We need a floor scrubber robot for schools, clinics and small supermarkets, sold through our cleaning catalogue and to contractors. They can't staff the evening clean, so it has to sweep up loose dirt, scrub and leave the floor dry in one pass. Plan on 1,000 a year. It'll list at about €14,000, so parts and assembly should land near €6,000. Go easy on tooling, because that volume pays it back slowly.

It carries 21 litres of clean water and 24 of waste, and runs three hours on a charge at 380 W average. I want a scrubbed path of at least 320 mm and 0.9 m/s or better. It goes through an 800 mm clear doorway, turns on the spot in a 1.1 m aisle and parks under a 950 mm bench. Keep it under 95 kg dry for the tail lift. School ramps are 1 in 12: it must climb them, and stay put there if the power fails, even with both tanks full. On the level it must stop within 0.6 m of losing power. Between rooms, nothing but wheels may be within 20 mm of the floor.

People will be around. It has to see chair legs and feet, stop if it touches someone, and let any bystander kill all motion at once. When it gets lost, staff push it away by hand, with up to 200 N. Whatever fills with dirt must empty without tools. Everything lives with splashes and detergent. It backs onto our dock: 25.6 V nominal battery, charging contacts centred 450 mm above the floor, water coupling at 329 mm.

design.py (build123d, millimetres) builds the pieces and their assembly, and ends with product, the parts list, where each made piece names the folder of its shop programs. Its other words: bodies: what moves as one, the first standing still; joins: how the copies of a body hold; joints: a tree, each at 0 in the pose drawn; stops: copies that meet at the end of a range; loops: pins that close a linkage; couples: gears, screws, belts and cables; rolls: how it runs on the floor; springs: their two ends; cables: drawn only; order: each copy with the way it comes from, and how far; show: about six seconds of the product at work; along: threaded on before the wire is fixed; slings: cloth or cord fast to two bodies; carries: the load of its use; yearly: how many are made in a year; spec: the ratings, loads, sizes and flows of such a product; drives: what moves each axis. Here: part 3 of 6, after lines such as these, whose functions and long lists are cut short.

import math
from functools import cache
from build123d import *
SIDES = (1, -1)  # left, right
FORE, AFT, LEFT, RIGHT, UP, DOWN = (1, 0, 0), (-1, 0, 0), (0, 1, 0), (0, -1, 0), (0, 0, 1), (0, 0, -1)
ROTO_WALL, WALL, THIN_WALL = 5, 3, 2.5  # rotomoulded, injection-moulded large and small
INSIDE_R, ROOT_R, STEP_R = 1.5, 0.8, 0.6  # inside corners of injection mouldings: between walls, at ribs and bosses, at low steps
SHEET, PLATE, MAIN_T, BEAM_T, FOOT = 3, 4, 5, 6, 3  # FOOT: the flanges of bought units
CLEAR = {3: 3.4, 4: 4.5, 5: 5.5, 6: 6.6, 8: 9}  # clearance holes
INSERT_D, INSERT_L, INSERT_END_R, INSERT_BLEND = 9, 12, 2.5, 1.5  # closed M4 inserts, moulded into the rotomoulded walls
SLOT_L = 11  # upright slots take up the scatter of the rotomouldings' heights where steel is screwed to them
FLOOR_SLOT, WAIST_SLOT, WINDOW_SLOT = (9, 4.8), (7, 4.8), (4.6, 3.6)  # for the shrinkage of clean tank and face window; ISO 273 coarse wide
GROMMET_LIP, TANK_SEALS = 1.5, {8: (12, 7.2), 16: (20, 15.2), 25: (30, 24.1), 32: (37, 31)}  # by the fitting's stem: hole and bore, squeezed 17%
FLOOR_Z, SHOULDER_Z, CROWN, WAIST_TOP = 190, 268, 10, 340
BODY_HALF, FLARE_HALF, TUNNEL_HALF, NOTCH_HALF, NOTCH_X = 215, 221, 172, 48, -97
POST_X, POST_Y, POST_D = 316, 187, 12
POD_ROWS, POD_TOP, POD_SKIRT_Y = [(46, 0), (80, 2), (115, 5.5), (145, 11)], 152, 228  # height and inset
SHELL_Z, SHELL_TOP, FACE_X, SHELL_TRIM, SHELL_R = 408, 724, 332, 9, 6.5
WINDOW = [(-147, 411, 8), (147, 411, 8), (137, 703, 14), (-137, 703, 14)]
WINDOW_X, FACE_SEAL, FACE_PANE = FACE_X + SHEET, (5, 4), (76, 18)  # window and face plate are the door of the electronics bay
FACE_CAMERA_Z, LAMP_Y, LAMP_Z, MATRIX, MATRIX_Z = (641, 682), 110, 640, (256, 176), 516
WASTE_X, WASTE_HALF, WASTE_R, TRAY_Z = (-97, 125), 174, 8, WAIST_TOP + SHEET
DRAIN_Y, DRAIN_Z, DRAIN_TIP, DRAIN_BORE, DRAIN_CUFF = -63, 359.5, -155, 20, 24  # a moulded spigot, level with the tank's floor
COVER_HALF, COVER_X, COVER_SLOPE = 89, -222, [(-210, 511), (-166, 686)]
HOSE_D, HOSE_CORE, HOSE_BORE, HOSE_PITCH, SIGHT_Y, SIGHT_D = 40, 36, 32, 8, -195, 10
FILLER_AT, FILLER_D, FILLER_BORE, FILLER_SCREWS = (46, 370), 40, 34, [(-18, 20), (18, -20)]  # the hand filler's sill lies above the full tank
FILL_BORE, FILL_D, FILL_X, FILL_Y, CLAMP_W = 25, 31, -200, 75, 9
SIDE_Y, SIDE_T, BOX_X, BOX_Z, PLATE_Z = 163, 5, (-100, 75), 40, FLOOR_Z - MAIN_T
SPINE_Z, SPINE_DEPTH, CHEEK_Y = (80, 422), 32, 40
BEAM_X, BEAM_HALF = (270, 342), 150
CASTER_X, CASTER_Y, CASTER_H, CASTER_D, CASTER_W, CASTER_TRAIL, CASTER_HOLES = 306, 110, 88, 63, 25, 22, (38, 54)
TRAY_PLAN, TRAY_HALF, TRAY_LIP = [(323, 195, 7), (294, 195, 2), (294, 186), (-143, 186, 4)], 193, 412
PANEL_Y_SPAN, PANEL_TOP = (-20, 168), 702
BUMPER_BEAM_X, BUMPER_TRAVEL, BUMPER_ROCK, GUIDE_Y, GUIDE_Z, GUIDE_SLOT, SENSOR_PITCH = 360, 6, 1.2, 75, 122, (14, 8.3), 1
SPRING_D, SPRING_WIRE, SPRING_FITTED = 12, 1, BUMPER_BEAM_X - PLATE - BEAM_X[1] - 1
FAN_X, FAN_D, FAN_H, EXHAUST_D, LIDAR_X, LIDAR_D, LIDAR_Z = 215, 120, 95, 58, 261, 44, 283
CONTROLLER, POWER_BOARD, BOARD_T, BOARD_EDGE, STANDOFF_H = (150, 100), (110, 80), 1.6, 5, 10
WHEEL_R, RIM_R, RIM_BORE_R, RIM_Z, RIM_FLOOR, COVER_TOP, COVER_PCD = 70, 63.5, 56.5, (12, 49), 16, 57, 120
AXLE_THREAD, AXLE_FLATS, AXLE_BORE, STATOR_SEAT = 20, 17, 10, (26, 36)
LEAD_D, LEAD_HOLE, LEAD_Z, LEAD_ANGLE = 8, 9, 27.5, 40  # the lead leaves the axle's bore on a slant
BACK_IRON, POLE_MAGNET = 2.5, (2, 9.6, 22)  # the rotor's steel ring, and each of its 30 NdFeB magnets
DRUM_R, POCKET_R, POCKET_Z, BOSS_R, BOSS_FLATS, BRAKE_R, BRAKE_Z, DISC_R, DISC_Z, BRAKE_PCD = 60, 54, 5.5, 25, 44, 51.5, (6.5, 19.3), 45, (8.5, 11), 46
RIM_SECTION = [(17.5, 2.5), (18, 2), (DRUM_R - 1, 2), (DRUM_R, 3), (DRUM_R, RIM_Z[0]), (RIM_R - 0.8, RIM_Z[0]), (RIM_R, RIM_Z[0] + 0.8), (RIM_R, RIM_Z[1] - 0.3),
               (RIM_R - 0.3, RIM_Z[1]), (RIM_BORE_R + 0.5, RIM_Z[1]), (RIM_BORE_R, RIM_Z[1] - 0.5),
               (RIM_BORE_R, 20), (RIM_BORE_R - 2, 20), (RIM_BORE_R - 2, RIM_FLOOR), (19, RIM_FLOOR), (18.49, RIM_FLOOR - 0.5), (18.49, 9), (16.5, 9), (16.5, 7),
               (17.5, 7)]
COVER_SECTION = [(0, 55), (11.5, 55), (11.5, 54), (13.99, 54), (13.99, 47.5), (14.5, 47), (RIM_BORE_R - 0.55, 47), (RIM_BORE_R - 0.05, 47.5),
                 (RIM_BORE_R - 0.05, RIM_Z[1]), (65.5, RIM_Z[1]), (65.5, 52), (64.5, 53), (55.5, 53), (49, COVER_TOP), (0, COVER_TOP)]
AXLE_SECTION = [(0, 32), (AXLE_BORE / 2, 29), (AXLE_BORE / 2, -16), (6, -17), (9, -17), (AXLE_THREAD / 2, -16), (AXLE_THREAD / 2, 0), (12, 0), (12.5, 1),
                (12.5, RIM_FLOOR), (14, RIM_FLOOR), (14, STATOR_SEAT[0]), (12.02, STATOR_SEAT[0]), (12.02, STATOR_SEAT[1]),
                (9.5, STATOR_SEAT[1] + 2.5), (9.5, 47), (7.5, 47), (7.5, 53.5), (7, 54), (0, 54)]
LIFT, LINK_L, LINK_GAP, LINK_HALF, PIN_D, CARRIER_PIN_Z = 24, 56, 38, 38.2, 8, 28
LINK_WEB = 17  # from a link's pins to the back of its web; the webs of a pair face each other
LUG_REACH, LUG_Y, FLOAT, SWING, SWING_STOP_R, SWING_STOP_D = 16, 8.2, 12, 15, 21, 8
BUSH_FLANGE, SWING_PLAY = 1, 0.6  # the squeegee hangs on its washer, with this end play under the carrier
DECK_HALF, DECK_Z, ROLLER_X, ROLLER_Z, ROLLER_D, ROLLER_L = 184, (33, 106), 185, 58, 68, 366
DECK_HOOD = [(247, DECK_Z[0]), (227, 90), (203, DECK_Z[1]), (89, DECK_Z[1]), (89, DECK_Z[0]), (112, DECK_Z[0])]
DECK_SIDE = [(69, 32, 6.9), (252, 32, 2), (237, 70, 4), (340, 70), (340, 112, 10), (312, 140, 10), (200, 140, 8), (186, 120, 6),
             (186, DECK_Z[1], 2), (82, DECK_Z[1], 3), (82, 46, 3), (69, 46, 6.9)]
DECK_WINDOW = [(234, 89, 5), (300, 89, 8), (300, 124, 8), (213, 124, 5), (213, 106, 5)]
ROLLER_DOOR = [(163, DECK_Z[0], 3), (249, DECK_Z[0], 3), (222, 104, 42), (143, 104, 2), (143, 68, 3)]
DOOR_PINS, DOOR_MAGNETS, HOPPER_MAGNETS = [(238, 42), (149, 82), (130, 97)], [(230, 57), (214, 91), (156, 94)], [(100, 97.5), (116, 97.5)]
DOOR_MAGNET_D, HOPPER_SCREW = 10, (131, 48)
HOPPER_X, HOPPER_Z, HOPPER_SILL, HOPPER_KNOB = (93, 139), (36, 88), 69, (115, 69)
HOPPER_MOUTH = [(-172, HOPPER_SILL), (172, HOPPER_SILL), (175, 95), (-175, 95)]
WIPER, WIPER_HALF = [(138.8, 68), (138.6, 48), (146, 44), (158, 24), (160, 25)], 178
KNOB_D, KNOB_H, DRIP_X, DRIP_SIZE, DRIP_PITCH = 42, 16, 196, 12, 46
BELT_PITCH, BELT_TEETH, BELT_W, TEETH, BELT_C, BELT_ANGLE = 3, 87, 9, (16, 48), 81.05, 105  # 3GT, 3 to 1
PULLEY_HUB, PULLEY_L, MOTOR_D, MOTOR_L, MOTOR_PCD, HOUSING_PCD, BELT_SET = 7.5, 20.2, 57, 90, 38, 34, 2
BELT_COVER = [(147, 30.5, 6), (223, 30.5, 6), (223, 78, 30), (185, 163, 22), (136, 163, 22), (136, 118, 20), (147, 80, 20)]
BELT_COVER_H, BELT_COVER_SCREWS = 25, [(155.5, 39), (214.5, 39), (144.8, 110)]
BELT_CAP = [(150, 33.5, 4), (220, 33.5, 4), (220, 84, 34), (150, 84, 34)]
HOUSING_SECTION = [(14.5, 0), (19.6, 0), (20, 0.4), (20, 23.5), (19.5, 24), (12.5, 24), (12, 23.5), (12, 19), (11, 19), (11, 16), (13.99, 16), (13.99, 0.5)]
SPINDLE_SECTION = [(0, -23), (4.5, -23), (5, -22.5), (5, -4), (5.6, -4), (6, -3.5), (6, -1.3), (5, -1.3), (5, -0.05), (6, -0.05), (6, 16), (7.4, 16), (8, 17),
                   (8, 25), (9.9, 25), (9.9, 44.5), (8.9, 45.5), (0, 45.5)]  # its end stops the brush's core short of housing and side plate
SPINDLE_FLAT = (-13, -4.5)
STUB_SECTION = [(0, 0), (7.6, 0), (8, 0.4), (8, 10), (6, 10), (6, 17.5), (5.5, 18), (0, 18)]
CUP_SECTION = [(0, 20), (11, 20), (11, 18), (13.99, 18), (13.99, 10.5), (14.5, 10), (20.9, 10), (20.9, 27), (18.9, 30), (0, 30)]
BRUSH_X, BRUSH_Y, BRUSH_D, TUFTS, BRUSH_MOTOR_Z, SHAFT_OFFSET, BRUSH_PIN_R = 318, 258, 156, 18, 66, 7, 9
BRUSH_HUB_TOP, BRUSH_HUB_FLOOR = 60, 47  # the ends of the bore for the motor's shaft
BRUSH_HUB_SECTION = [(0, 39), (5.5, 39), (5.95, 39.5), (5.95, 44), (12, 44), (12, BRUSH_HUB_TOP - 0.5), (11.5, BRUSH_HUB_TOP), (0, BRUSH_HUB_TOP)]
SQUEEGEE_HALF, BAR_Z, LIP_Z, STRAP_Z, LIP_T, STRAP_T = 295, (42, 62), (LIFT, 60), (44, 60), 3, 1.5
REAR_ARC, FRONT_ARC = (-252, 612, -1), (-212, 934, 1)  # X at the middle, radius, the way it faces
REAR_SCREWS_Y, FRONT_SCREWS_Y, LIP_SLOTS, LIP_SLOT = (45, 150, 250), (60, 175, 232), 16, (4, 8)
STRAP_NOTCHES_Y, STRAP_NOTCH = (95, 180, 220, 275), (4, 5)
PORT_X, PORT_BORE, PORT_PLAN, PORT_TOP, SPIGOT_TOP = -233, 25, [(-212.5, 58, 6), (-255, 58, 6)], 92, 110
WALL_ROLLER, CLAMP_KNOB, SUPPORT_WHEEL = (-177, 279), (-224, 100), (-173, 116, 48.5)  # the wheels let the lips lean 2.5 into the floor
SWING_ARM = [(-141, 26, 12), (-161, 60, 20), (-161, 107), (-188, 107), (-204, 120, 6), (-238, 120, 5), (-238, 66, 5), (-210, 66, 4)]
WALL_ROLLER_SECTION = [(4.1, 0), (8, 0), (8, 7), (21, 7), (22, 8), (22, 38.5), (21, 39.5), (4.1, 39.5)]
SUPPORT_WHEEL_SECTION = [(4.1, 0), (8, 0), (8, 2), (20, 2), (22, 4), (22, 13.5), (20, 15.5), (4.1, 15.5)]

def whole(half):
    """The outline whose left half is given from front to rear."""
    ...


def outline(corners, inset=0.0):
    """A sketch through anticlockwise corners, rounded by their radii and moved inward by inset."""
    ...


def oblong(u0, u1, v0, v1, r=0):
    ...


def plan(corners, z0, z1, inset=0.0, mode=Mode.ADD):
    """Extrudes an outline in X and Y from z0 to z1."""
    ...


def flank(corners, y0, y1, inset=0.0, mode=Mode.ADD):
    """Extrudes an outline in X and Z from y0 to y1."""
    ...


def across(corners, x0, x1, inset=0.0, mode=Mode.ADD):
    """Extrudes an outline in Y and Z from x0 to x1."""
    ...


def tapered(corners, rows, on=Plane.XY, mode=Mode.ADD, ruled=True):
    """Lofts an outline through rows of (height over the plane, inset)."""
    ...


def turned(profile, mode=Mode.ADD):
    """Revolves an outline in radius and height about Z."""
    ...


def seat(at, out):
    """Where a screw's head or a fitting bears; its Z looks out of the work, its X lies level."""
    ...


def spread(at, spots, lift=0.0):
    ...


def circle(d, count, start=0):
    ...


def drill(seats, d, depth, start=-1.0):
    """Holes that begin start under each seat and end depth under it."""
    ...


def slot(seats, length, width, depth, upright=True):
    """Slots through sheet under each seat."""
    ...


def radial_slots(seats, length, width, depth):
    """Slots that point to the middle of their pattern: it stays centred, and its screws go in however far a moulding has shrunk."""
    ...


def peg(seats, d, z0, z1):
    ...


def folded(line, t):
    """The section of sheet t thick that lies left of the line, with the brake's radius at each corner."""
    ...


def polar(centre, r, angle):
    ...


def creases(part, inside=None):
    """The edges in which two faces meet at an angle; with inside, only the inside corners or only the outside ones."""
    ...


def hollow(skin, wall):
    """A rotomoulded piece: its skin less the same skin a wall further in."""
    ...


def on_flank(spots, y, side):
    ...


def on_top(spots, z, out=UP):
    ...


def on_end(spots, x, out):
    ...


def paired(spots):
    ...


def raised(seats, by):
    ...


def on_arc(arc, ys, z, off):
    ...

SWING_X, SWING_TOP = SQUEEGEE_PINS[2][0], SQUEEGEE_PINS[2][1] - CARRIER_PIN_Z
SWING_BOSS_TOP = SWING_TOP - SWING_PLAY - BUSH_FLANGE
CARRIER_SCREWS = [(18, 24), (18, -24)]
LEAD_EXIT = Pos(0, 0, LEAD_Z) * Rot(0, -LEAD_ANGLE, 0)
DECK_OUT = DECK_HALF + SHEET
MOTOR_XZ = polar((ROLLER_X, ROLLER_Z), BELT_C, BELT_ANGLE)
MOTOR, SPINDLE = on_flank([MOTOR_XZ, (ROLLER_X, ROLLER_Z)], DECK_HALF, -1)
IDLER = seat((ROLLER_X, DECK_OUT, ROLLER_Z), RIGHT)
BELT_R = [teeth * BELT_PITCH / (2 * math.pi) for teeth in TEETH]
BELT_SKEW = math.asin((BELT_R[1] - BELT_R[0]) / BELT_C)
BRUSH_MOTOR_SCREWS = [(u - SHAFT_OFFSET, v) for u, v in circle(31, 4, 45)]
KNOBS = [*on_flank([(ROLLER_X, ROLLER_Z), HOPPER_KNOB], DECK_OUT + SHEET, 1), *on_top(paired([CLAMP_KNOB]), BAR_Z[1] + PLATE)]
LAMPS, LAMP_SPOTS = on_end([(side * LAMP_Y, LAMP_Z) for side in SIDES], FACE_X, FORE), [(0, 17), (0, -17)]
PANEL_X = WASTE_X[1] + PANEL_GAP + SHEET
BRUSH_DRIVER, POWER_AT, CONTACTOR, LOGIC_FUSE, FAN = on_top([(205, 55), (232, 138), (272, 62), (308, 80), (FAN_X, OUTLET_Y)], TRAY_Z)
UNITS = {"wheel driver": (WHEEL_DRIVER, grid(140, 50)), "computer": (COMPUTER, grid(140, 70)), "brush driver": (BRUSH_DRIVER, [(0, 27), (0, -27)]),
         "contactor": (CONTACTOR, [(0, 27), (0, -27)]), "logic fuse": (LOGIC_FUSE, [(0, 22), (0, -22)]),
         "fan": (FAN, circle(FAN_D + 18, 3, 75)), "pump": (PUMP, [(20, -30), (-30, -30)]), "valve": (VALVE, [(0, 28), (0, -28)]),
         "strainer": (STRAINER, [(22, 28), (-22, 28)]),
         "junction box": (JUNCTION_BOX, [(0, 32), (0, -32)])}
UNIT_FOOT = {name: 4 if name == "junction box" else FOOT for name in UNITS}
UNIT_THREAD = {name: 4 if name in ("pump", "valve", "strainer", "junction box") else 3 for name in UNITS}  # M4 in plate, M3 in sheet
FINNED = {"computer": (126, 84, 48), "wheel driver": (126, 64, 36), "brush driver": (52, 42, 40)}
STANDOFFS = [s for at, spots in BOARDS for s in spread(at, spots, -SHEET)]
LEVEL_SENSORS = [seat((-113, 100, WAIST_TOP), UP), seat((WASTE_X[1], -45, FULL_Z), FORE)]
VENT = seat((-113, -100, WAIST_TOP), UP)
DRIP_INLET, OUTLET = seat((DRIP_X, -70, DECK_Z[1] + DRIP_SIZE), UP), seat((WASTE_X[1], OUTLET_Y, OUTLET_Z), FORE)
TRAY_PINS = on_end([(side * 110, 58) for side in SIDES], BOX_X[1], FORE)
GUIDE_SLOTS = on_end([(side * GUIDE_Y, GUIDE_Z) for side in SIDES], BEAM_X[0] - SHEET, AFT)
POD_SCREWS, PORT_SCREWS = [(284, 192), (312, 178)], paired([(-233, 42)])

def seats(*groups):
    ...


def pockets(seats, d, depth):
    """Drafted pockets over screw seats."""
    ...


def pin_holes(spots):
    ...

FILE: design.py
def make_guide_strip():
    with BuildPart() as strip:
        across(oblong(-GUIDE_Y - 15, GUIDE_Y + 15, GUIDE_Z - 10, GUIDE_Z + 10, 3), BEAM_X[0] - SHEET, BEAM_X[0])
        slot(GUIDE_SLOTS, *GUIDE_SLOT, 4, upright=False)
        drill(seats("guide strip"), CLEAR[4], 4)
    return strip.part


def make_lug(reach=LUG_REACH):
    with BuildPart() as lug:
        with BuildSketch(Plane.XZ):
            add(outline([(-11, -11, 10), (reach, -11), (reach, 11), (-11, 11, 10)]))
            Circle(PIN_D / 2 + 0.1, mode=Mode.SUBTRACT)
        extrude(amount=PLATE / 2, both=True)
    return lug.part


def make_battery_tray():
    """It hangs on two pins in front; with its two screws out it is drawn back and lowered."""
    rear, front = BOX_X[0] - SHEET, BOX_X[1] - SIDE_T
    with BuildPart() as tray:
        flank(folded([(rear, 63), (rear, BOX_Z), (front, BOX_Z), (front, 68)], SHEET), -140, 140)
        drill(seats("battery", "battery tray"), CLEAR[5], 4)
        drill(TRAY_PINS, CLEAR[6], 9)
    return tray.part


def make_upper_tray():
    with BuildPart() as tray:
        plan(whole(TRAY_PLAN), WAIST_TOP, TRAY_Z)
        across(folded([(-TRAY_HALF, TRAY_LIP), (-TRAY_HALF, WAIST_TOP), (TRAY_HALF, WAIST_TOP), (TRAY_HALF, TRAY_LIP)], SHEET), -128, 280)
        plan(oblong(-150, BOX_X[0] + 10, -NOTCH_HALF, NOTCH_HALF, 3), WAIST_TOP, TRAY_Z, mode=Mode.SUBTRACT)
        plan(oblong(-150, DRAIN_TIP + DRAIN_CUFF + 3, DRAIN_Y - 16, 0, 3), WAIST_TOP, TRAY_Z, mode=Mode.SUBTRACT)  # for the drain hose's cuff
        flank(folded([(BOX_X[0], SPINE_Z[1]), (BOX_X[0], WAIST_TOP), (-80, WAIST_TOP)], SHEET), -36, 36)
        drill(seats("posts"), CLEAR[5], 4)
        drill(seats("band"), CLEAR[4], 7)
        radial_slots(seats("tray", "panel to tank"), *WAIST_SLOT, 7)
        slot(seats("waste tank", "yoke"), SLOT_L, CLEAR[4], 7)
        drill(seats("lidar"), CLEAR[3], 4)
        drill(seats("panel foot", "brush driver", "contactor", "logic fuse", "fan"), 3, 7)
        drill(raised(STANDOFFS[4:], SHEET), 4.2, 4)
        drill([FAN], EXHAUST_D, 4)
        drill(on_top([(LIDAR_X, 0)], TRAY_Z), 14, 4)
        drill(raised([LEVEL_SENSORS[0], VENT], SHEET), 26, 4)
    return tray.part


def make_electronics_panel():
    with BuildPart() as panel:
        flank(folded([(PANEL_X - SHEET, PANEL_TOP), (PANEL_X - SHEET, TRAY_Z), (174, TRAY_Z)], SHEET), *PANEL_Y_SPAN)
        slot(seats("panel top"), SLOT_L, CLEAR[4], 4)
        drill(seats("panel to tank"), CLEAR[4], 4)
        drill(seats("panel foot"), CLEAR[3], 4)
        drill(seats("wheel driver", "computer"), 3, 7)
        drill(raised(STANDOFFS[:4], SHEET), 4.2, 4)
    return panel.part


def countersink(seats):
    """For ISO 10642 M3."""
    drill(seats, CLEAR[3], 4)
    with Locations(*raised(seats, -0.84)):
        Cone(1.68, 3.36, 1.68, mode=Mode.SUBTRACT)


def make_face_plate():
    with BuildPart() as plate:
        across(WINDOW, FACE_X, WINDOW_X, FACE_SEAL[0] + 0.3)
        across(oblong(12 - MATRIX[0] / 2, MATRIX[0] / 2 - 12, MATRIX_Z - MATRIX[1] / 2 + 4, MATRIX_Z + MATRIX[1] / 2 - 4, 3), FACE_X, WINDOW_X,
               mode=Mode.SUBTRACT)
        for z in FACE_CAMERA_Z:
            across(oblong(-32, 32, z - 8, z + 8, 8), FACE_X, WINDOW_X, mode=Mode.SUBTRACT)
        countersink(seats("face"))
        drill(raised(LAMPS, SHEET), 20, 4)
        drill(seats("window"), CLEAR[3], 7)
    return plate.part


def post_section():
    r, foot = POST_D / 2, SHOULDER_Z + CROWN - CROWN * ((POST_Y - 4) / BODY_HALF) ** 2
    return [(0, foot), (r - 2, foot), (r, foot + 1), (r, WAIST_TOP - 0.5), (r - 0.5, WAIST_TOP), (0, WAIST_TOP)]


def make_post():
    with BuildPart() as post:
        turned(post_section())
        drill(on_top([(0, 0)], WAIST_TOP), 5, 10)
    return post.part


def make_bumper_beam():
    top = POD_TOP - WALL
    with BuildPart() as beam:
        for side in SIDES:
            flank(folded([(BUMPER_BEAM_X, 70), (BUMPER_BEAM_X, top), (274, top)], PLATE), *sorted((side * 168, side * 204)))
        across(oblong(-170, 170, 70, top - 12), BUMPER_BEAM_X - PLATE, BUMPER_BEAM_X)
        drill(seats("bumper"), CLEAR[4], 5)
        drill(seats("pods"), 4, 8)
        drill(on_end([(side * GUIDE_Y, GUIDE_Z) for side in SIDES], BUMPER_BEAM_X, FORE), PIN_D, 5)
    return beam.part


# ---------------------------------------------------------------- hub motor

def make_axle():
    with BuildPart() as axle:
        turned(AXLE_SECTION)
        for side in SIDES:
            plan(oblong(*sorted((side * AXLE_FLATS / 2, side * 12)), -10, 10), -18, 0, mode=Mode.SUBTRACT)
        drill([LEAD_EXIT], LEAD_HOLE, 0, -25)
    return axle.part


def boss_outline(play=0.0):
    with BuildSketch() as boss:
        Circle(BOSS_R + play)
        Rectangle(BOSS_FLATS + 2 * play, 4 * BOSS_R, mode=Mode.INTERSECT)
    return boss.sketch


def make_rim():
    with BuildPart() as rim:
        turned(RIM_SECTION)
        with BuildSketch(Plane.XY.offset(POCKET_Z)):  # the brake's room
            Circle(POCKET_R)
            add(boss_outline(), mode=Mode.SUBTRACT)
        extrude(amount=RIM_FLOOR - POCKET_Z, mode=Mode.SUBTRACT)
        drill(on_top(circle(COVER_PCD, 6, 30), RIM_Z[1]), 3, 9)
    return rim.part


def make_wheel_cover():
    with BuildPart() as cover:
        turned(COVER_SECTION)
        drill(on_top(circle(COVER_PCD, 6, 30), 53), CLEAR[3], 5)
    return cover.part

def make_tyre():
    with BuildPart() as tyre:
        turned([(RIM_R, RIM_Z[0]), (WHEEL_R, RIM_Z[0], 4), (WHEEL_R, RIM_Z[1], 4), (RIM_R, RIM_Z[1])])
    return tyre.part


# ---------------------------------------------------------------- lifts

def make_link():
    with BuildPart() as link:
        across(folded([(-LINK_HALF, 9), (-LINK_HALF, -LINK_WEB), (LINK_HALF, -LINK_WEB), (LINK_HALF, 9)], SHEET), -9, LINK_L + 9)
        flank([(-9, -9, 8), (6, -9), (6, -LINK_WEB - 1), (42, -LINK_WEB - 1), (42, -9), (LINK_L + 9, -9, 8), (LINK_L + 9, 9, 8), (-9, 9, 8)], -50, 50,
              mode=Mode.INTERSECT)
        drill(on_flank([(0, 0), (LINK_L, 0)], LINK_HALF, 1), 10, 80)
    return link.part


def make_carrier():
    y, top = CHEEK_Y + SHEET, CARRIER_PIN_Z + LINK_GAP + 11
    with BuildPart() as carrier:
        across(folded([(-y, top), (-y, 0), (y, 0), (y, top)], SHEET), -12, 28.5)
        flank([(-12, -1), (28.5, -1), (28.5, 18, 6), (11, top, 8), (-12, top, 8)], -50, 50, mode=Mode.INTERSECT)
        pin_holes([(0, CARRIER_PIN_Z), (0, CARRIER_PIN_Z + LINK_GAP)])
        drill(on_top(CARRIER_SCREWS, SHEET), CLEAR[5], 4)
        drill(on_top([(0, 0)], SHEET), 8.2, 4)
        with BuildSketch():  # the ends of the squeegee's swing
            SlotArc(Edge.make_circle(SWING_STOP_R, Plane.XY, 0.5 - SWING, SWING - 0.5), SWING_STOP_D + 0.4)
        extrude(amount=SHEET, mode=Mode.SUBTRACT)
    return carrier.part


# ---------------------------------------------------------------- brush deck

def drip_holes():
    return on_top([(DRIP_X, (k - 3.5) * DRIP_PITCH) for k in range(8)], DECK_Z[1])


def make_deck_hood():
    with BuildPart() as hood:
        flank(folded(DECK_HOOD, SHEET), -DECK_HALF, DECK_HALF)
        drill(seats("deck carrier"), CLEAR[5], 7)
        drill(drip_holes(), 4.5, 4)
    return hood.part


def deck_side(side):
    """A side plate with the arm that carries its side brush."""
    near, low, middle = sorted((side * DECK_HALF, side * DECK_OUT)), BRUSH_MOTOR_Z - SHEET, BRUSH_Y - SHAFT_OFFSET
    across(folded([(side * DECK_HALF, 80), (side * DECK_HALF, low), (side * (middle + 23), low)][::side], SHEET), 296, 340)
    plan(oblong(296, 340, *sorted((side * 100, side * (middle + 23))), 21), 0, 100, mode=Mode.INTERSECT)
    flank(DECK_SIDE, *near)
    flank(DECK_WINDOW, *near, mode=Mode.SUBTRACT)
    drill(on_flank([(76, 39)], DECK_OUT, side), CLEAR[6], 4)
    drill(seats("brush motors"), CLEAR[3], 4)
    drill(on_top([(BRUSH_X, side * BRUSH_Y)], BRUSH_MOTOR_Z), 12.4, 4)


def make_left_deck_side():
    with BuildPart() as plate:
        deck_side(1)
        drill([IDLER], ROLLER_D + 4, 1, -4)
        flank([(HOPPER_X[0] - 1, 20), (168, 20), (168, 60), (142, 75), (142, HOPPER_Z[1] + 1.5, 2), (HOPPER_X[0] - 1, HOPPER_Z[1] + 1.5, 2)], DECK_HALF,
              DECK_OUT, mode=Mode.SUBTRACT)
        drill(on_flank(DOOR_MAGNETS + HOPPER_MAGNETS, DECK_OUT, 1), DOOR_MAGNET_D + 0.1, 4)
        drill(on_flank(DOOR_PINS, DECK_OUT, 1), 4, 4)
    return plate.part


def make_right_deck_side():
    with BuildPart() as plate:
        deck_side(-1)
        flank([(MOTOR_XZ[0] - 30, 100), (MOTOR_XZ[0] + 30, 100), (MOTOR_XZ[0] + 30, MOTOR_XZ[1] + 29, 26), (MOTOR_XZ[0] - 30, MOTOR_XZ[1] + 29, 26)], -DECK_OUT,
              -DECK_HALF)
        with BuildSketch(Plane(MOTOR)):  # the motor slides to tighten the belt
            SlotCenterToCenter(BELT_SET, 25.2, rotation=BELT_ANGLE)
            with Locations(*circle(MOTOR_PCD, 4, 45)):
                SlotCenterToCenter(BELT_SET, CLEAR[4], rotation=BELT_ANGLE)
        extrude(amount=SHEET, mode=Mode.SUBTRACT)
        drill(raised([SPINDLE], SHEET), 22, 4)
        drill(on_flank([HOPPER_KNOB], DECK_OUT, -1), 5, 4)  # for the pin that carries the hopper's far end
        countersink(seats("spindle housing"))
        drill(seats("belt cover"), 3, 21)
    return plate.part


def make_drip_bar():
    with BuildPart() as bar:
        section = oblong(DRIP_X - DRIP_SIZE / 2, DRIP_X + DRIP_SIZE / 2, DECK_Z[1], DECK_Z[1] + DRIP_SIZE, 2)
        flank(section, -DECK_HALF, DECK_HALF)
        flank(section, -DECK_HALF, DECK_HALF, 1.5, Mode.SUBTRACT)
        drill(raised(drip_holes(), 2), 1.5, 3)
        drill([DRIP_INLET], 8, 2)
    return bar.part


def make_roller_door():
    with BuildPart() as door:
        flank(ROLLER_DOOR, DECK_OUT, DECK_OUT + SHEET)
        drill(KNOBS[:1], CLEAR[5], 4)
        drill(on_flank(DOOR_PINS[:2], DECK_OUT + SHEET, 1), 4.2, 4)
    return door.part


def make_hopper_door():
    with BuildPart() as door:
        flank(oblong(HOPPER_X[0] - 3, HOPPER_X[1] + 2, DECK_Z[0], DECK_Z[1] - 2, 3), DECK_OUT, DECK_OUT + SHEET)
        drill(KNOBS[1:2], CLEAR[5], 4)
        drill(seats("hopper door"), CLEAR[3], 4)
        drill(on_flank(DOOR_PINS[2:], DECK_OUT + SHEET, 1), 4.2, 4)
    return door.part


@cache
def hopper_skin(w=0):
    with BuildPart() as hopper:
        tapered(oblong(*HOPPER_X, 1 - DECK_HALF, DECK_OUT, 5), [(HOPPER_Z[0] + w, 0.5 + w), (HOPPER_Z[1] + bool(w), w)])
        fillet(hopper.edges().group_by(Axis.Z)[0], 3.5 - w)
    return hopper.part


def make_hopper():
    with BuildPart() as hopper:
        hollow(hopper_skin, 2)
        across(HOPPER_MOUTH, HOPPER_X[1] - 5, HOPPER_X[1] + 1, mode=Mode.SUBTRACT)
        drill(on_top([(124, 30 * k) for k in range(-5, 6)], HOPPER_Z[0] + 2), 3, 3)
        drill(KNOBS[1:2], CLEAR[5], 2 * DECK_OUT)
        drill(seats("hopper door"), CLEAR[3], 8)
    return hopper.part


def make_wiper():
    with BuildPart() as wiper:
        flank(WIPER, -WIPER_HALF, WIPER_HALF)
    return wiper.part


@cache
def knob_skin(w=0):
    with BuildPart() as knob:
        turned([(0, -bool(w)), (KNOB_D / 2 - w, -bool(w)), (KNOB_D / 2 - 0.5 - w, KNOB_H - w, 5 - w), (0, KNOB_H - w)])
        for turn in (0, 120, 240):  # three finger flats
            split(bisect_by=Plane(Rot(0, 0, turn) * seat((13, 0, KNOB_H), (1, 0, 0.8))).offset(-w), keep=Keep.BOTTOM)
        if w:
            with Locations((0, 0, WALL + 10 - 2 * w)):
                Cone(4.9 + w, 5.2 + w, 20 + 2 * w, mode=Mode.SUBTRACT)
        else:  # the pocket turns the screw's hexagon head
            tapered(circle(8.15 / math.cos(math.pi / 6), 6), [(WALL, 0), (WALL + 20, -0.25)], mode=Mode.SUBTRACT)
    return knob.part


def make_knob():
    with BuildPart() as knob:
        hollow(knob_skin, THIN_WALL)
        drill(on_top([(0, 0)], WALL), CLEAR[5], 4)
    return knob.part


@cache
def belt_cover_skin(w=0):
    with BuildPart() as cover:
        tapered(BELT_COVER, [(DECK_OUT - bool(w), w), (DECK_OUT + BELT_COVER_H - w, w + 0.5)], Plane.XZ)
        fillet(cover.edges().group_by(Axis.Y)[0], INSIDE_R if w else 2)
        if not w:
            tapered(BELT_CAP, [(DECK_OUT + BELT_COVER_H - 1, 0), (DECK_OUT + BELT_COVER_H + 1.4, 0.8)], Plane.XZ)
            with Locations(MOTOR * Pos(0, 0, SHEET + BELT_COVER_H)):
                Cone(12, 10, 2)
            for side in SIDES:  # two ribs between the bosses
                with BuildSketch(Plane(MOTOR * Pos(0, 0, SHEET + BELT_COVER_H - 1) * Rot(0, 0, BELT_ANGLE + 180 + side * 13))):
                    with Locations((37, side * 3)):
                        SlotOverall(48, 4)
                extrude(amount=2, taper=15)
            fillet(creases(cover.part, inside=True).group_by(Axis.Y)[-1], STEP_R)
            pockets(seats("belt cover"), 8, 10)
    return cover.part


def make_belt_cover():
    with BuildPart() as room:
        add(belt_cover_skin(THIN_WALL))
        with Locations(*raised(seats("belt cover"), 3.5)):
            Cone(6.2, 6.4, 12, mode=Mode.SUBTRACT)
        with Locations(*raised(seats("belt cover"), -10)):
            Cone(4.2, 4.5, 18, mode=Mode.SUBTRACT)
    with BuildPart() as cover:
        add(belt_cover_skin())
        add(room.part, mode=Mode.SUBTRACT)
        with Locations(*raised(seats("belt cover"), -8.5)):
            Cone(CLEAR[3] / 2 + 0.2, CLEAR[3] / 2, 18, mode=Mode.SUBTRACT)
    return cover.part


def make_spindle_housing():
    with BuildPart() as housing:
        turned(HOUSING_SECTION)
        drill(on_top(circle(HOUSING_PCD, 4, 45), 0, DOWN), 3, 7)
    return housing.part


def make_spindle():
    with BuildPart() as spindle:
        turned(SPINDLE_SECTION)
        plan(oblong(4.5, 8, -5, 5), *SPINDLE_FLAT, mode=Mode.SUBTRACT)  # for the pulley's set screw
        drill([seat((10, 0, 36), FORE)], 5, 21)
    return spindle.part


def make_idler_stub():
    with BuildPart() as stub:
        turned(STUB_SECTION)
        drill(on_top([(0, 0)], 0, DOWN), 5, 19)
    return stub.part


def make_idler_cup():
    with BuildPart() as cup:
        turned(CUP_SECTION)
    return cup.part


def make_brush_hub():
    with BuildPart() as hub:
        turned(BRUSH_HUB_SECTION)
        drill(on_top([(0, 0)], BRUSH_HUB_TOP), 6, BRUSH_HUB_TOP - BRUSH_HUB_FLOOR)
        drill(on_top([(0, 0)], 39, DOWN), 5, 9)
        drill([seat((12, 0, 54), FORE)], 4, 11)
        drill(on_top([(-BRUSH_PIN_R, 0)], 44, DOWN), 3, 18)  # for the pin that drives the brush
    return hub.part


# ---------------------------------------------------------------- squeegee

def arc_band(arc, off, t, z):
    """A strip t thick that stands off from one of the squeegee's arcs."""
    x, r, way = arc
    inner = r - way * off - t * (way > 0)
    with BuildSketch(Plane((x + r, 0, z[0]))) as band:
        Circle(inner + t)
        Circle(inner, mode=Mode.SUBTRACT)
        add(outline([(0, 0), *(polar((0, 0), 2 * r, 180 + side * arc_angle(arc)) for side in (-1, 1))]), mode=Mode.INTERSECT)
    extrude(band.sketch, amount=z[1] - z[0], dir=UP)


def arc_angle(arc):
    return math.degrees(math.asin((SQUEEGEE_HALF - 1.5) / arc[1]))


def make_squeegee_bar():
    with BuildPart() as bar:
        with BuildSketch(Plane.XY.offset(BAR_Z[0])):
            Rectangle(600, 2 * SQUEEGEE_HALF - 4)
            for (x, r, _), mode in ((REAR_ARC, Mode.INTERSECT), (FRONT_ARC, Mode.SUBTRACT)):
                with Locations((x + r, 0)):
                    Circle(r, mode=mode)
        extrude(amount=BAR_Z[1] - BAR_Z[0])
        drill(seats("rear lip", "front lip"), 4, 13)
        drill(seats("suction port"), 4, 24)
        drill(seats("squeegee knobs"), 5, 28)
        drill(on_top(paired([WALL_ROLLER]), BAR_Z[1]), 6, 21)
        drill(on_top([(PORT_X, 0)], BAR_Z[1]), PORT_BORE, 21)
        drill(squeegee_magnets(), 8.1, 3)
    return bar.part


def squeegee_magnets():
    return on_top(paired([(CLAMP_KNOB[0], 78)]), BAR_Z[1])


def lip_slots():
    """Where the front lip lets the water in."""
    return on_arc(FRONT_ARC, [(k + 0.5) * 2 * 270 / LIP_SLOTS for k in range(LIP_SLOTS // 2)], LIP_Z[0], LIP_T)


def strap_notches():
    return on_arc(REAR_ARC, STRAP_NOTCHES_Y, STRAP_Z[0], LIP_T)


def make_rear_lip():
    with BuildPart() as lip:
        arc_band(REAR_ARC, 0, LIP_T, LIP_Z)
        drill(seats("rear lip"), CLEAR[4], 6)
    return lip.part


def make_front_lip():
    with BuildPart() as lip:
        arc_band(FRONT_ARC, 0, LIP_T, LIP_Z)
        drill(seats("front lip"), CLEAR[4], 6)
        with Locations(*lip_slots()):
            Box(LIP_SLOT[0], 2 * LIP_SLOT[1], 10, mode=Mode.SUBTRACT)
    return lip.part


def make_rear_strap():
    with BuildPart() as strap:
        arc_band(REAR_ARC, LIP_T, STRAP_T, STRAP_Z)
        drill(seats("rear lip"), CLEAR[4], 3)
        with Locations(*strap_notches()):
            Box(STRAP_NOTCH[0], 2 * STRAP_NOTCH[1], 6, mode=Mode.SUBTRACT)
    return strap.part


def make_front_strap():
    with BuildPart() as strap:
        arc_band(FRONT_ARC, LIP_T, STRAP_T, STRAP_Z)
        drill(seats("front lip"), CLEAR[4], 3)
    return strap.part


@cache
def port_skin(w=0):
    with BuildPart() as port:
        tapered(whole(PORT_PLAN), [(BAR_Z[1] - bool(w), w), (PORT_TOP - w, w + 0.6)])
        if w:
            for spots, d in (([(PORT_X, 0)], PORT_BORE + 2 * w), (PORT_SCREWS, 9 + 2 * w)):
                with Locations(*on_top(spots, PORT_TOP - 15)):
                    Cone(d / 2, d / 2 + 0.4, 36, mode=Mode.SUBTRACT)
            fillet(port.edges().group_by(Axis.Z)[-1], 1)
        else:
            fillet(port.edges().group_by(Axis.Z)[-1], 2)
            with Locations((PORT_X, 0, (PORT_TOP + SPIGOT_TOP) / 2 - 0.5)):
                Cone(HOSE_BORE / 2, HOSE_BORE / 2 - 0.3, SPIGOT_TOP - PORT_TOP + 1)
            pockets(seats("suction port"), 8.5, 30)
    return port.part


def make_suction_port():
    with BuildPart() as port:
        hollow(port_skin, THIN_WALL)
        with Locations((PORT_X, 0, (BAR_Z[1] + SPIGOT_TOP) / 2)):
            Cone(PORT_BORE / 2 + 0.4, PORT_BORE / 2 - 0.1, SPIGOT_TOP - BAR_Z[1], mode=Mode.SUBTRACT)
        drill(seats("suction port"), CLEAR[4], 4)
    return port.part


def make_swing_arm():
    top, (x, y, z) = BAR_Z[1] + PLATE, SUPPORT_WHEEL
    with BuildPart() as arm:
        plan(whole(SWING_ARM), BAR_Z[1], top)
        across(folded([(y, z - 10), (y, top), (-y, top), (-y, z - 10)], PLATE), x - 12, x + 12)
        for side in SIDES:  # the knobs clamp by friction, and a snagged squeegee slips out of the slots
            plan(oblong(-245, CLAMP_KNOB[0] + 2.8, side * CLAMP_KNOB[1] - 2.8, side * CLAMP_KNOB[1] + 2.8, 2.8), BAR_Z[1], top, mode=Mode.SUBTRACT)
            drill(on_flank([(x, z)], y, side), 6.1, 5)
        drill(on_top([(SWING_X, 0)], top), 12, 5)
    return arm.part


def swing_boss_section():
    low, high = BAR_Z[1] + PLATE, SWING_BOSS_TOP
    return [(6, low), (28, low), (28, high - 0.5), (27.5, high), (6.4, high), (6, high - 0.4)]


def make_swing_boss():
    with BuildPart() as boss:
        turned(swing_boss_section())
        drill(on_top([(-SWING_STOP_R, 0)], SWING_TOP), SWING_STOP_D, 20)
    return boss.part


def make_wall_roller():
    with BuildPart() as roller:
        turned(WALL_ROLLER_SECTION)
    return roller.part


def make_support_wheel():
    with BuildPart() as wheel:
        turned(SUPPORT_WHEEL_SECTION)
    return wheel.part


# ---------------------------------------------------------------- circuit boards

def bare_board(size):
    with BuildPart() as board:
        with BuildSketch():
            RectangleRounded(*size, 3)
            with GridLocations(size[0] - 2 * BOARD_EDGE, size[1] - 2 * BOARD_EDGE, 2, 2):
                Circle(1.6, mode=Mode.SUBTRACT)
        extrude(amount=BOARD_T)
    return board.part


def make_controller_board():
    return bare_board(CONTROLLER)


def make_power_board():
    return bare_board(POWER_BOARD)


# ---------------------------------------------------------------- bought: standard parts

ORIGIN = [Location()]
BUTTON_HEAD = {3: (5.7, 1.65, 2), 4: (7.6, 2.2, 2.5), 5: (9.5, 2.75, 3), 6: (10.5, 3.3, 4)}  # across, high, key
PITCH = {3: 0.5, 4: 0.7, 5: 0.8, 6: 1, 8: 1.25, 10: 1.5}


def socket(across_flats, top, depth):
    extrude(Plane.XY.offset(top) * outline(circle(across_flats / math.cos(math.pi / 6), 6)), amount=depth, dir=DOWN, mode=Mode.SUBTRACT)


@cache
def make_screw(name):
    kind, size = name.split(" screw ")
    d, length = map(float, size.lstrip("M").split("x"))
    with BuildPart() as screw:
        if kind == "Tapping":
            turned([(0, -length), (0.1 * d, -length), (d / 2, 0.8 * d - length), (d / 2, 0), (0.95 * d, 0), (0.95 * d, 0.8 * d, 0.4 * d), (0, 0.8 * d)])
            for turn in (0, 90):
                with Locations(Location((0, 0, 0.8 * d), (0, 0, turn))):
                    Box(d, 0.2 * d, 0.8 * d, mode=Mode.SUBTRACT)
        elif kind == "Hexagon":
            turned([(0, -length), (0.39 * d, -length), (d / 2, 0.12 * d - length), (d / 2, 0), (0, 0)])
            plan(circle(1.6 * d / math.cos(math.pi / 6), 6), 0, 0.7 * d)
        else:
            head, high, key = BUTTON_HEAD[d]
            crown = [(d / 2, -1.86), (3.36, 0), (0, 0)] if kind == "Countersunk" else [(d / 2, 0), (head / 2, 0), (head / 2, 0.3 * high),
                (0.31 * head, high, 0.4 * d), (0, high)]
            turned([(0, -length), (0.39 * d, -length), (d / 2, 0.12 * d - length), *crown])
            socket(key, crown[-1][1], 0.6 * high)
    return screw.part


def make_shoulder_screw(d, length):
    thread, tail, head, high = {8: (6, 11, 13, 5.5), 10: (8, 13, 16, 7), 12: (10, 16, 18, 9)}[d]
    r = d / 2 - 0.02
    with BuildPart() as screw:
        turned([(0, -length - tail), (thread / 2, -length - tail), (thread / 2, -length), (r, -length), (r, 0), (head / 2, 0), (head / 2, high, 0.6),
                (0, high)])
        socket(d / 2, high, high / 2)
    return screw.part


def make_set_screw(length):
    with BuildPart() as screw:
        turned([(0, -length), (1.5, -length), (2, 0.5 - length), (2, 0), (0, 0)])
        socket(2, 0, 2)
    return screw.part


def make_nut(d, across_flats, high, collar=0):
    with BuildPart() as nut:
        with BuildSketch():
            RegularPolygon(across_flats / 2, 6, major_radius=False)
        extrude(amount=high)
        peg(ORIGIN, 0.94 * across_flats, 0, high + collar)
        Hole(d / 2)
    return nut.part


def make_ring(bore, d, z0, z1):
    with BuildPart() as ring:
        turned(oblong(bore / 2, d / 2, z0, z1))
    return ring.part


def make_bearing(bore, d, width):
    """Inner and outer ring."""
    split_d = bore + 0.32 * (d - bore)
    return make_ring(bore, split_d, 0, width), make_ring(split_d + 0.1, d, 0, width)


def make_dowel(d, length, lead=0.5):
    with BuildPart() as pin:
        turned([(0, 0), (d / 2 - lead, 0), (d / 2, lead), (d / 2, length - lead), (d / 2 - lead, length), (0, length)])
    return pin.part


def make_bush(bore, length, flange=BUSH_FLANGE):
    """A plastic flanged bush; the flange stands on z = 0."""
    r = bore / 2
    with BuildPart() as bush:
        turned([(r + 0.03, -length), (r + 1, -length), (r + 1, 0), (r + 3.5, 0), (r + 3.5, flange), (r + 0.03, flange)])
    return bush.part


def make_guide_bush():
    """Its bore opens toward both ends, so that the pin can tilt."""
    r = PIN_D / 2
    with BuildPart() as bush:
        turned([(r + 0.3, -BEAM_T), (r + 1, -BEAM_T), (r + 1, 0), (r + 3.5, 0), (r + 3.5, 1), (r + 0.3, 1), (r + 0.06, -2), (r + 0.06, -3)])
    return bush.part


def make_headed_pin(grip, r=PIN_D / 2 - 0.025):
    with BuildPart() as pin:
        turned([(0, -grip - 3), (r - 0.6, -grip - 3), (r, -grip - 2.4), (r, -grip - 0.75), (3, -grip - 0.75), (3, -grip), (r, -grip), (r, 0), (6.5, 0),
                (6.5, 3, 0.8), (0, 3)])
    return pin.part


def make_e_clip(groove, thick):
    with BuildPart() as clip:
        Cylinder(groove, thick, align=(Align.CENTER, Align.CENTER, Align.MIN))
        Hole(groove / 2)
        plan([(0, -0.38 * groove), (1.1 * groove, -0.48 * groove), (1.1 * groove, 0.48 * groove), (0, 0.38 * groove)], 0, thick, mode=Mode.SUBTRACT)
    return clip.part


def make_insert():
    with BuildPart() as insert:
        turned([(0, -INSERT_L), (INSERT_D / 2, -INSERT_L, INSERT_END_R), (INSERT_D / 2, -0.05), (0, -0.05)])
        drill(ORIGIN, 4, INSERT_L - 1.5)
    return insert.part


def make_bumper_spring():
    return make_ring(SPRING_D - 2 * SPRING_WIRE, SPRING_D, 0, SPRING_FITTED)


# ---------------------------------------------------------------- bought: drives

def make_stator():
    with BuildPart() as stator:
        turned([(12, STATOR_SEAT[0]), (30, STATOR_SEAT[0]), (30, 23), (36, 23), (36, 41), (30, 41), (30, STATOR_SEAT[1]), (12, STATOR_SEAT[1])])
        with Locations((0, 0, 32)):
            with PolarLocations(42, 27):  # wound teeth and their shoes
                Box(14, 7, 24)
            with PolarLocations(50, 27):
                Box(3, 9.6, 18)
        drill(on_top(circle(BRAKE_PCD, 4, 45), STATOR_SEAT[1]), CLEAR[4], 11)
        drill(on_top([(-BRAKE_PCD / 2, 0)], STATOR_SEAT[1]), 8, 11)  # for the brake's lead
    return stator.part


def make_brake_body():
    """Coil, springs, armature and counter plate; drawn released."""
    bore, (low, high), (under, over) = BOSS_R + 1.5, BRAKE_Z, (DISC_Z[0] - 0.1, DISC_Z[1] + 0.1)
    with BuildPart() as brake:
        turned([(bore, low), (BRAKE_R, low), (BRAKE_R, high), (29.5, high), (29.5, STATOR_SEAT[0]), (14.05, STATOR_SEAT[0]), (14.05, RIM_FLOOR + 1),
                (bore, RIM_FLOOR + 1), (bore, over), (DISC_R + 1, over), (DISC_R + 1, under), (bore, under)])
        drill(on_top(circle(BRAKE_PCD, 4, 45), STATOR_SEAT[0]), 4, 8)
    return brake.part


def make_brake_disc():
    with BuildPart() as disc:
        with BuildSketch(Plane.XY.offset(DISC_Z[0])):
            Circle(DISC_R)
            add(boss_outline(0.08), mode=Mode.SUBTRACT)
        extrude(amount=DISC_Z[1] - DISC_Z[0])
    return disc.part


def make_magnet_ring():
    with BuildPart() as ring:
        turned(oblong(RIM_BORE_R - BACK_IRON, RIM_BORE_R - 0.03, 20, 44))
        with Locations((0, 0, 32)):
            with PolarLocations(RIM_BORE_R - BACK_IRON - POLE_MAGNET[0] / 2 + 0.1, 30):
                Box(*POLE_MAGNET)
    return ring.part


def make_encoder_head():
    with BuildPart() as head:
        plan(oblong(16, 27, -8, 8, 1), STATOR_SEAT[1], 42)
        plan(oblong(18, 23, -2.5, 2.5), 42, 43.5)
    return head.part


def make_caster_plate():
    with BuildPart() as plate:
        plan(oblong(-28, 28, -34, 34, 6), -2.5, 0)
        with GridLocations(*CASTER_HOLES, 2, 2):
            Hole(CLEAR[6] / 2)
        turned([(0, -16), (7, -16), (7, -14.2), (5, -14.2), (5, -6.5), (20, -6.5), (16, -2.5), (0, -2.5)])  # upper race and king pin
    return plate.part


def make_caster_fork():
    axle = (-CASTER_TRAIL, CASTER_D / 2 - CASTER_H)
    with BuildPart() as fork_:
        across([(-18.5, -70), (-16, -70), (-16, -14, 3), (16, -14, 3), (16, -70), (18.5, -70), (18.5, -11.5, 5.5), (-18.5, -11.5, 5.5)], -50, 30)
        flank([(axle[0] - 11, axle[1] - 10, 9), (axle[0] + 8, axle[1] - 10, 9), (22, -20), (22, -10), (-22, -10)], -30, 30, mode=Mode.INTERSECT)
        turned([(0, -11.5), (22, -11.5), (20, -6.6), (0, -6.6)])  # lower race
        drill(ORIGIN, 10.2, 15)
        peg(on_flank([axle], 0, 1), 8, -23, 23)
        peg([at for side in SIDES for at in on_flank([axle], 18.5, side)], 13, 0, 4)
    return fork_.part


def make_caster_wheel():
    r, w = CASTER_D / 2, CASTER_W / 2
    with BuildPart() as wheel:
        turned([(4.1, -15.8), (9, -15.8), (9, -5), (r - 8, -5), (r - 8, -w), (r, -w, 4), (r, w, 4), (r - 8, w), (r - 8, 5), (9, 5), (9, 15.8), (4.1, 15.8)])
    return wheel.part


def make_actuator_case():
    with BuildPart() as case:
        across(oblong(-37, 11, -11, 11, 6), 13, 30)  # gear case
        peg(on_end([(0, 0)], 0, FORE), 22, 30, 88)
        peg(on_end([(-25, 0)], 0, FORE), 21, 30, 76)
        flank([(-8, -8, 7.5), (13, -8), (13, 8), (-8, 8, 7.5)], -8, 8)
        drill(on_flank([(0, 0)], 8, 1), PIN_D + 0.05, 17)
        drill(on_end([(0, 0)], 88, FORE), 12.1, 60)
    return case.part


def make_actuator_rod():
    with BuildPart() as rod:
        peg(on_end([(0, 0)], 0, FORE), 12, FLOAT / 2 - 83, -FLOAT / 2 - 5)
        with BuildSketch(Plane.XZ):  # a slotted eye: once down, deck and squeegee float on the floor under their own weight
            SlotCenterToCenter(FLOAT, 16)
            SlotCenterToCenter(FLOAT, PIN_D + 0.05, mode=Mode.SUBTRACT)
        extrude(amount=6.5, both=True)
    return rod.part


def make_roller_motor():
    with BuildPart() as motor:
        turned([(0, -MOTOR_L), (MOTOR_D / 2 - 2, -MOTOR_L), (MOTOR_D / 2, 2 - MOTOR_L), (MOTOR_D / 2, -70), (MOTOR_D / 2 - 1, -70), (MOTOR_D / 2 - 1, -12),
                (MOTOR_D / 2, -12), (MOTOR_D / 2, 0), (12.5, 0), (12.5, 2), (0, 2)])
        drill(on_top(circle(MOTOR_PCD, 4, 45), 0), 4, 8)
        drill(ORIGIN, 8.2, 30, -3)
    return motor.part


def make_motor_shaft(d, z0, z1, flat):
    with BuildPart() as shaft:
        peg(ORIGIN, d - 0.02, z0, z1)
        plan(oblong(d / 2 - 0.5, d, -d, d), *flat, mode=Mode.SUBTRACT)
    return shaft.part


def make_pulley(teeth, bore, hub):
    tips = teeth * BELT_PITCH / (2 * math.pi) - 0.38
    with BuildPart() as pulley:
        peg(ORIGIN, 2 * tips, PULLEY_HUB, PULLEY_L)
        with Locations((0, 0, PULLEY_L)):
            with PolarLocations(tips - 0.3, teeth):
                Cylinder(1.05, 2 * PULLEY_L, mode=Mode.SUBTRACT)
        peg(ORIGIN, hub, 0, PULLEY_HUB)
        for z in (PULLEY_HUB, PULLEY_L - 1.2) * (teeth == min(TEETH)):  # the small pulley's flanges guide the belt
            peg(ORIGIN, 2 * tips + 4.5, z, z + 1.2)
        Hole(bore / 2)
        drill([seat((hub / 2, 0, PULLEY_HUB / 2), FORE)], 4, hub / 2)
    return pulley.part


def belt_point(s, out):
    """The point s along the belt, clockwise from the top of the small pulley, and out from its pitch line; the large pulley lies on X."""
    (r1, r2), a = BELT_R, -BELT_SKEW
    run = BELT_C * math.cos(a)
    wrap = r2 * (math.pi - 2 * a)
    if s < run:
        return (r1 + out) * math.sin(a) + s * math.cos(a), (r1 + out) * math.cos(a) - s * math.sin(a)
    if s < run + wrap:
        return polar((BELT_C, 0), r2 + out, math.degrees(math.pi / 2 - a - (s - run) / r2))
    s -= run + wrap
    if s < run:
        return BELT_C + (r2 + out) * math.sin(a) - s * math.cos(a), -(r2 + out) * math.cos(a) - s * math.sin(a)
    return polar((0, 0), r1 + out, math.degrees(a - math.pi / 2 - (s - run) / r1))


def make_belt():
    tooth = [(-1, -0.38), (-0.55, -1.35), (0.55, -1.35), (1, -0.38)]
    run = BELT_C * math.cos(BELT_SKEW)
    (x1, y1), (x2, y2) = belt_point(0, 0.8), belt_point(run, 0.8)
    with BuildPart() as belt:
        with BuildSketch(Plane.XY.offset(-BELT_W / 2)):
            with BuildLine():
                Line((x1, y1), (x2, y2))
                ThreePointArc((x2, y2), (BELT_C + BELT_R[1] + 0.8, 0), (x2, -y2))
                Line((x2, -y2), (x1, -y1))
                ThreePointArc((x1, -y1), (-BELT_R[0] - 0.8, 0), (x1, y1))
            make_face()
            add(outline([belt_point((k + 0.5) * BELT_PITCH + u, out) for k in range(BELT_TEETH) for u, out in tooth][::-1]), mode=Mode.SUBTRACT)
        extrude(amount=BELT_W)
    return belt.part


def make_roller_brush():
    rows, bays = 10, 12
    bay = (ROLLER_L - 4) / bays
    with BuildPart() as roller:
        peg(ORIGIN, 47, 1, 1 + ROLLER_L)
        with Locations(*(Location((0, 0, 3 + (k + 0.5) * bay), (0, 0, 9 * abs(k - 5.5))) for k in range(bays))):  # rows of tufts in a chevron
            with PolarLocations(ROLLER_D / 2 - 6.1, rows):
                Box(12, 4, bay - 2)
        drill(on_top([(0, 0)], 1, DOWN), 42, 24)
        drill(on_top([(0, 0)], 1, DOWN), 20, 45)
        plan(oblong(-16, 16, -2.6, 2.6), 20, 42, mode=Mode.SUBTRACT)
        drill(on_top([(0, 0)], 1 + ROLLER_L), 42, 26)
    return roller.part


def make_brush_motor():
    with BuildPart() as motor:
        peg([Pos(-SHAFT_OFFSET, 0)], 37, BRUSH_MOTOR_Z, BRUSH_MOTOR_Z + 24)
        peg([Pos(-SHAFT_OFFSET, 0)], 35, BRUSH_MOTOR_Z + 24, BRUSH_MOTOR_Z + 70)
        peg(ORIGIN, 12, BRUSH_MOTOR_Z - 4, BRUSH_MOTOR_Z)
        drill(on_top(BRUSH_MOTOR_SCREWS, BRUSH_MOTOR_Z, DOWN), 3, 7)
        drill(on_top([(0, 0)], BRUSH_MOTOR_Z - 4, DOWN), 6.2, 14)
    return motor.part


def make_side_brush():
    droop, d = 17, 7.5
    tip = (BRUSH_D / 2 - d / 2 * math.sin(math.radians(droop)), 0, LIFT + d / 2 * math.cos(math.radians(droop)))
    with BuildPart() as brush:
        turned([(2.75, 36), (26, 36), (30, 40), (30, 44), (6.05, 44), (6.05, 38.8), (2.75, 38.8)])
        with Locations(*(Rot(0, 0, 360 * k / TUFTS) * Pos(tip) * Rot(0, 90 + droop, 0) * Pos(0, 0, -25) for k in range(TUFTS))):
            Cone(2.6, d / 2, 50)
        split(bisect_by=Plane.XY.offset(44), keep=Keep.BOTTOM)
        drill(on_top([(-BRUSH_PIN_R, 0)], 44), 3.2, 4.5)
    return brush.part


# ---------------------------------------------------------------- bought: electrics and plumbing

def foot(name):
    """The flange by which a unit is screwed down."""
    spots = UNITS[name][1]
    us, vs = zip(*spots, (6, 6), (-6, -6))
    plan(oblong(min(us) - 6, max(us) + 6, min(vs) - 6, max(vs) + 6, 4), 0, UNIT_FOOT[name])
    drill(on_top(spots, UNIT_FOOT[name]), CLEAR[UNIT_THREAD[name]], 5)


def sockets(name):
    """Two rows of sockets on a finned unit."""
    w, h, deep = FINNED[name]
    count = int(w / 17)
    return spread(Location(), [(16 * (k - (count - 1) / 2), side * (h / 2 - 8)) for side in SIDES for k in range(count)], deep - 6)


def make_finned_unit(name):
    w, h, deep = FINNED[name]
    with BuildPart() as unit:
        foot(name)
        plan(oblong(-w / 2, w / 2, -h / 2, h / 2, 3), 0, deep)
        with Locations((0, 0, deep)):
            with GridLocations(8, 1, int(w / 8) - 1, 1):
                Box(4.5, h - 32, 14, mode=Mode.SUBTRACT)
        with Locations(*raised(sockets(name), 4)):
            Box(12, 9, 8, mode=Mode.SUBTRACT)
    return unit.part


def make_junction_box():
    with BuildPart() as box:
        foot("junction box")
        plan(oblong(-39, 39, -25, 25, 4), 0, 22)
    return box.part


def make_contactor():
    with BuildPart() as contactor:
        foot("contactor")
        peg(ORIGIN, 38, 0, 52)
        peg(spread(Location(), [(0, 9), (0, -9)]), 6, 52, 62)
    return contactor.part


def make_logic_fuse():
    with BuildPart() as holder:
        foot("logic fuse")
        plan(oblong(-8, 8, -16, 16, 2), 0, 18)
        plan(oblong(-5, 5, -7, 7, 1), 18, 32)
    return holder.part


def make_fan():
    with BuildPart() as fan:
        peg(spread(Location(), UNITS["fan"][1]), 22, 0, FOOT)
        turned([(28, 0), (FAN_D / 2, 0), (FAN_D / 2, 40), (FAN_D / 2 - 4, 44), (FAN_D / 2 - 4, 74, 12), (HOSE_BORE / 2, 80), (HOSE_BORE / 2, FAN_H + 5),
                (13, FAN_H + 5), (13, 70), (28, 64)])
        drill(on_top(UNITS["fan"][1], FOOT), CLEAR[3], 4)
    return fan.part


def make_pump():
    with BuildPart() as pump:
        foot("pump")
        plan(oblong(-18, 18, -12, 12), 0, 12)
        peg([seat((0, 0, 22), FORE)], 36, -40, 12)
        across(oblong(-20, 20, 2, 42, 8), 12, 42)
        peg([seat((34, 0, z), RIGHT) for z in (13, 31)], 6, 10, 30)
    return pump.part


def make_valve():
    with BuildPart() as valve:
        foot("valve")
        plan(oblong(-11, 11, -18, 18, 3), 0, 18)
        peg(ORIGIN, 22, 18, 44)
        peg([seat((0, 0, 12), AFT), seat((6, -6, 12), RIGHT)], 6, 0, 19)
    return valve.part

def make_strainer():
    with BuildPart() as strainer:
        foot("strainer")
        plan(oblong(-15, 15, -5, 20, 3), 0, 38)
        peg([seat((0, 0, 21), LEFT)], 32, -34, 0)
        peg([seat((0, 0, 0), UP)], 14, 30, 92)  # drain cock
        peg([seat((0, 0, 72), LEFT)], 14, -20, 24)
    return strainer.part


SEALED = ROTO_WALL + 2 * GROMMET_LIP
BARB_STEM = [(3.5, -SEALED - 2.5), (4.5, -SEALED - 0.8), (4.5, -SEALED - 0.1), (4, -SEALED - 0.1), (4, 0)]


FILL_STEM = [(FILL_BORE / 2 - 4 + r, z) for r, z in BARB_STEM]


def make_fill_tail():
    r = FILL_BORE / 2
    with BuildPart() as tail:
        turned([(r - 2.5, FILL_STEM[0][1]), *FILL_STEM, (r + 3.5, 0), (r + 3.5, 2), (r, 2), (r, 21), (r - 1, 23), (r - 2.5, 23)])
    return tail.part


def make_filler_neck():
    tail = seat((0, 0, COVER_X - FILL_X), RIGHT)
    with BuildPart() as neck:
        plan(oblong(-24, 24, -26, 26, 5), -WALL - 6, -WALL)
        peg(ORIGIN, FILLER_D, -41, 0)
        peg([tail], FILL_BORE, 0, 52)
        drill(ORIGIN, FILLER_BORE, 38)
        drill([tail], FILL_BORE - 5, 0, -53)
        drill(spread(Location(), FILLER_SCREWS), 4, 10)
    return neck.part


def make_hose_clamp(d):
    with BuildPart() as clamp:
        peg(ORIGIN, d + 1.4, -CLAMP_W / 2, CLAMP_W / 2)
        plan(oblong(-8, 8, d / 2, d / 2 + 7, 2), -CLAMP_W / 2, CLAMP_W / 2)  # its worm
        Hole(d / 2)
    return clamp.part
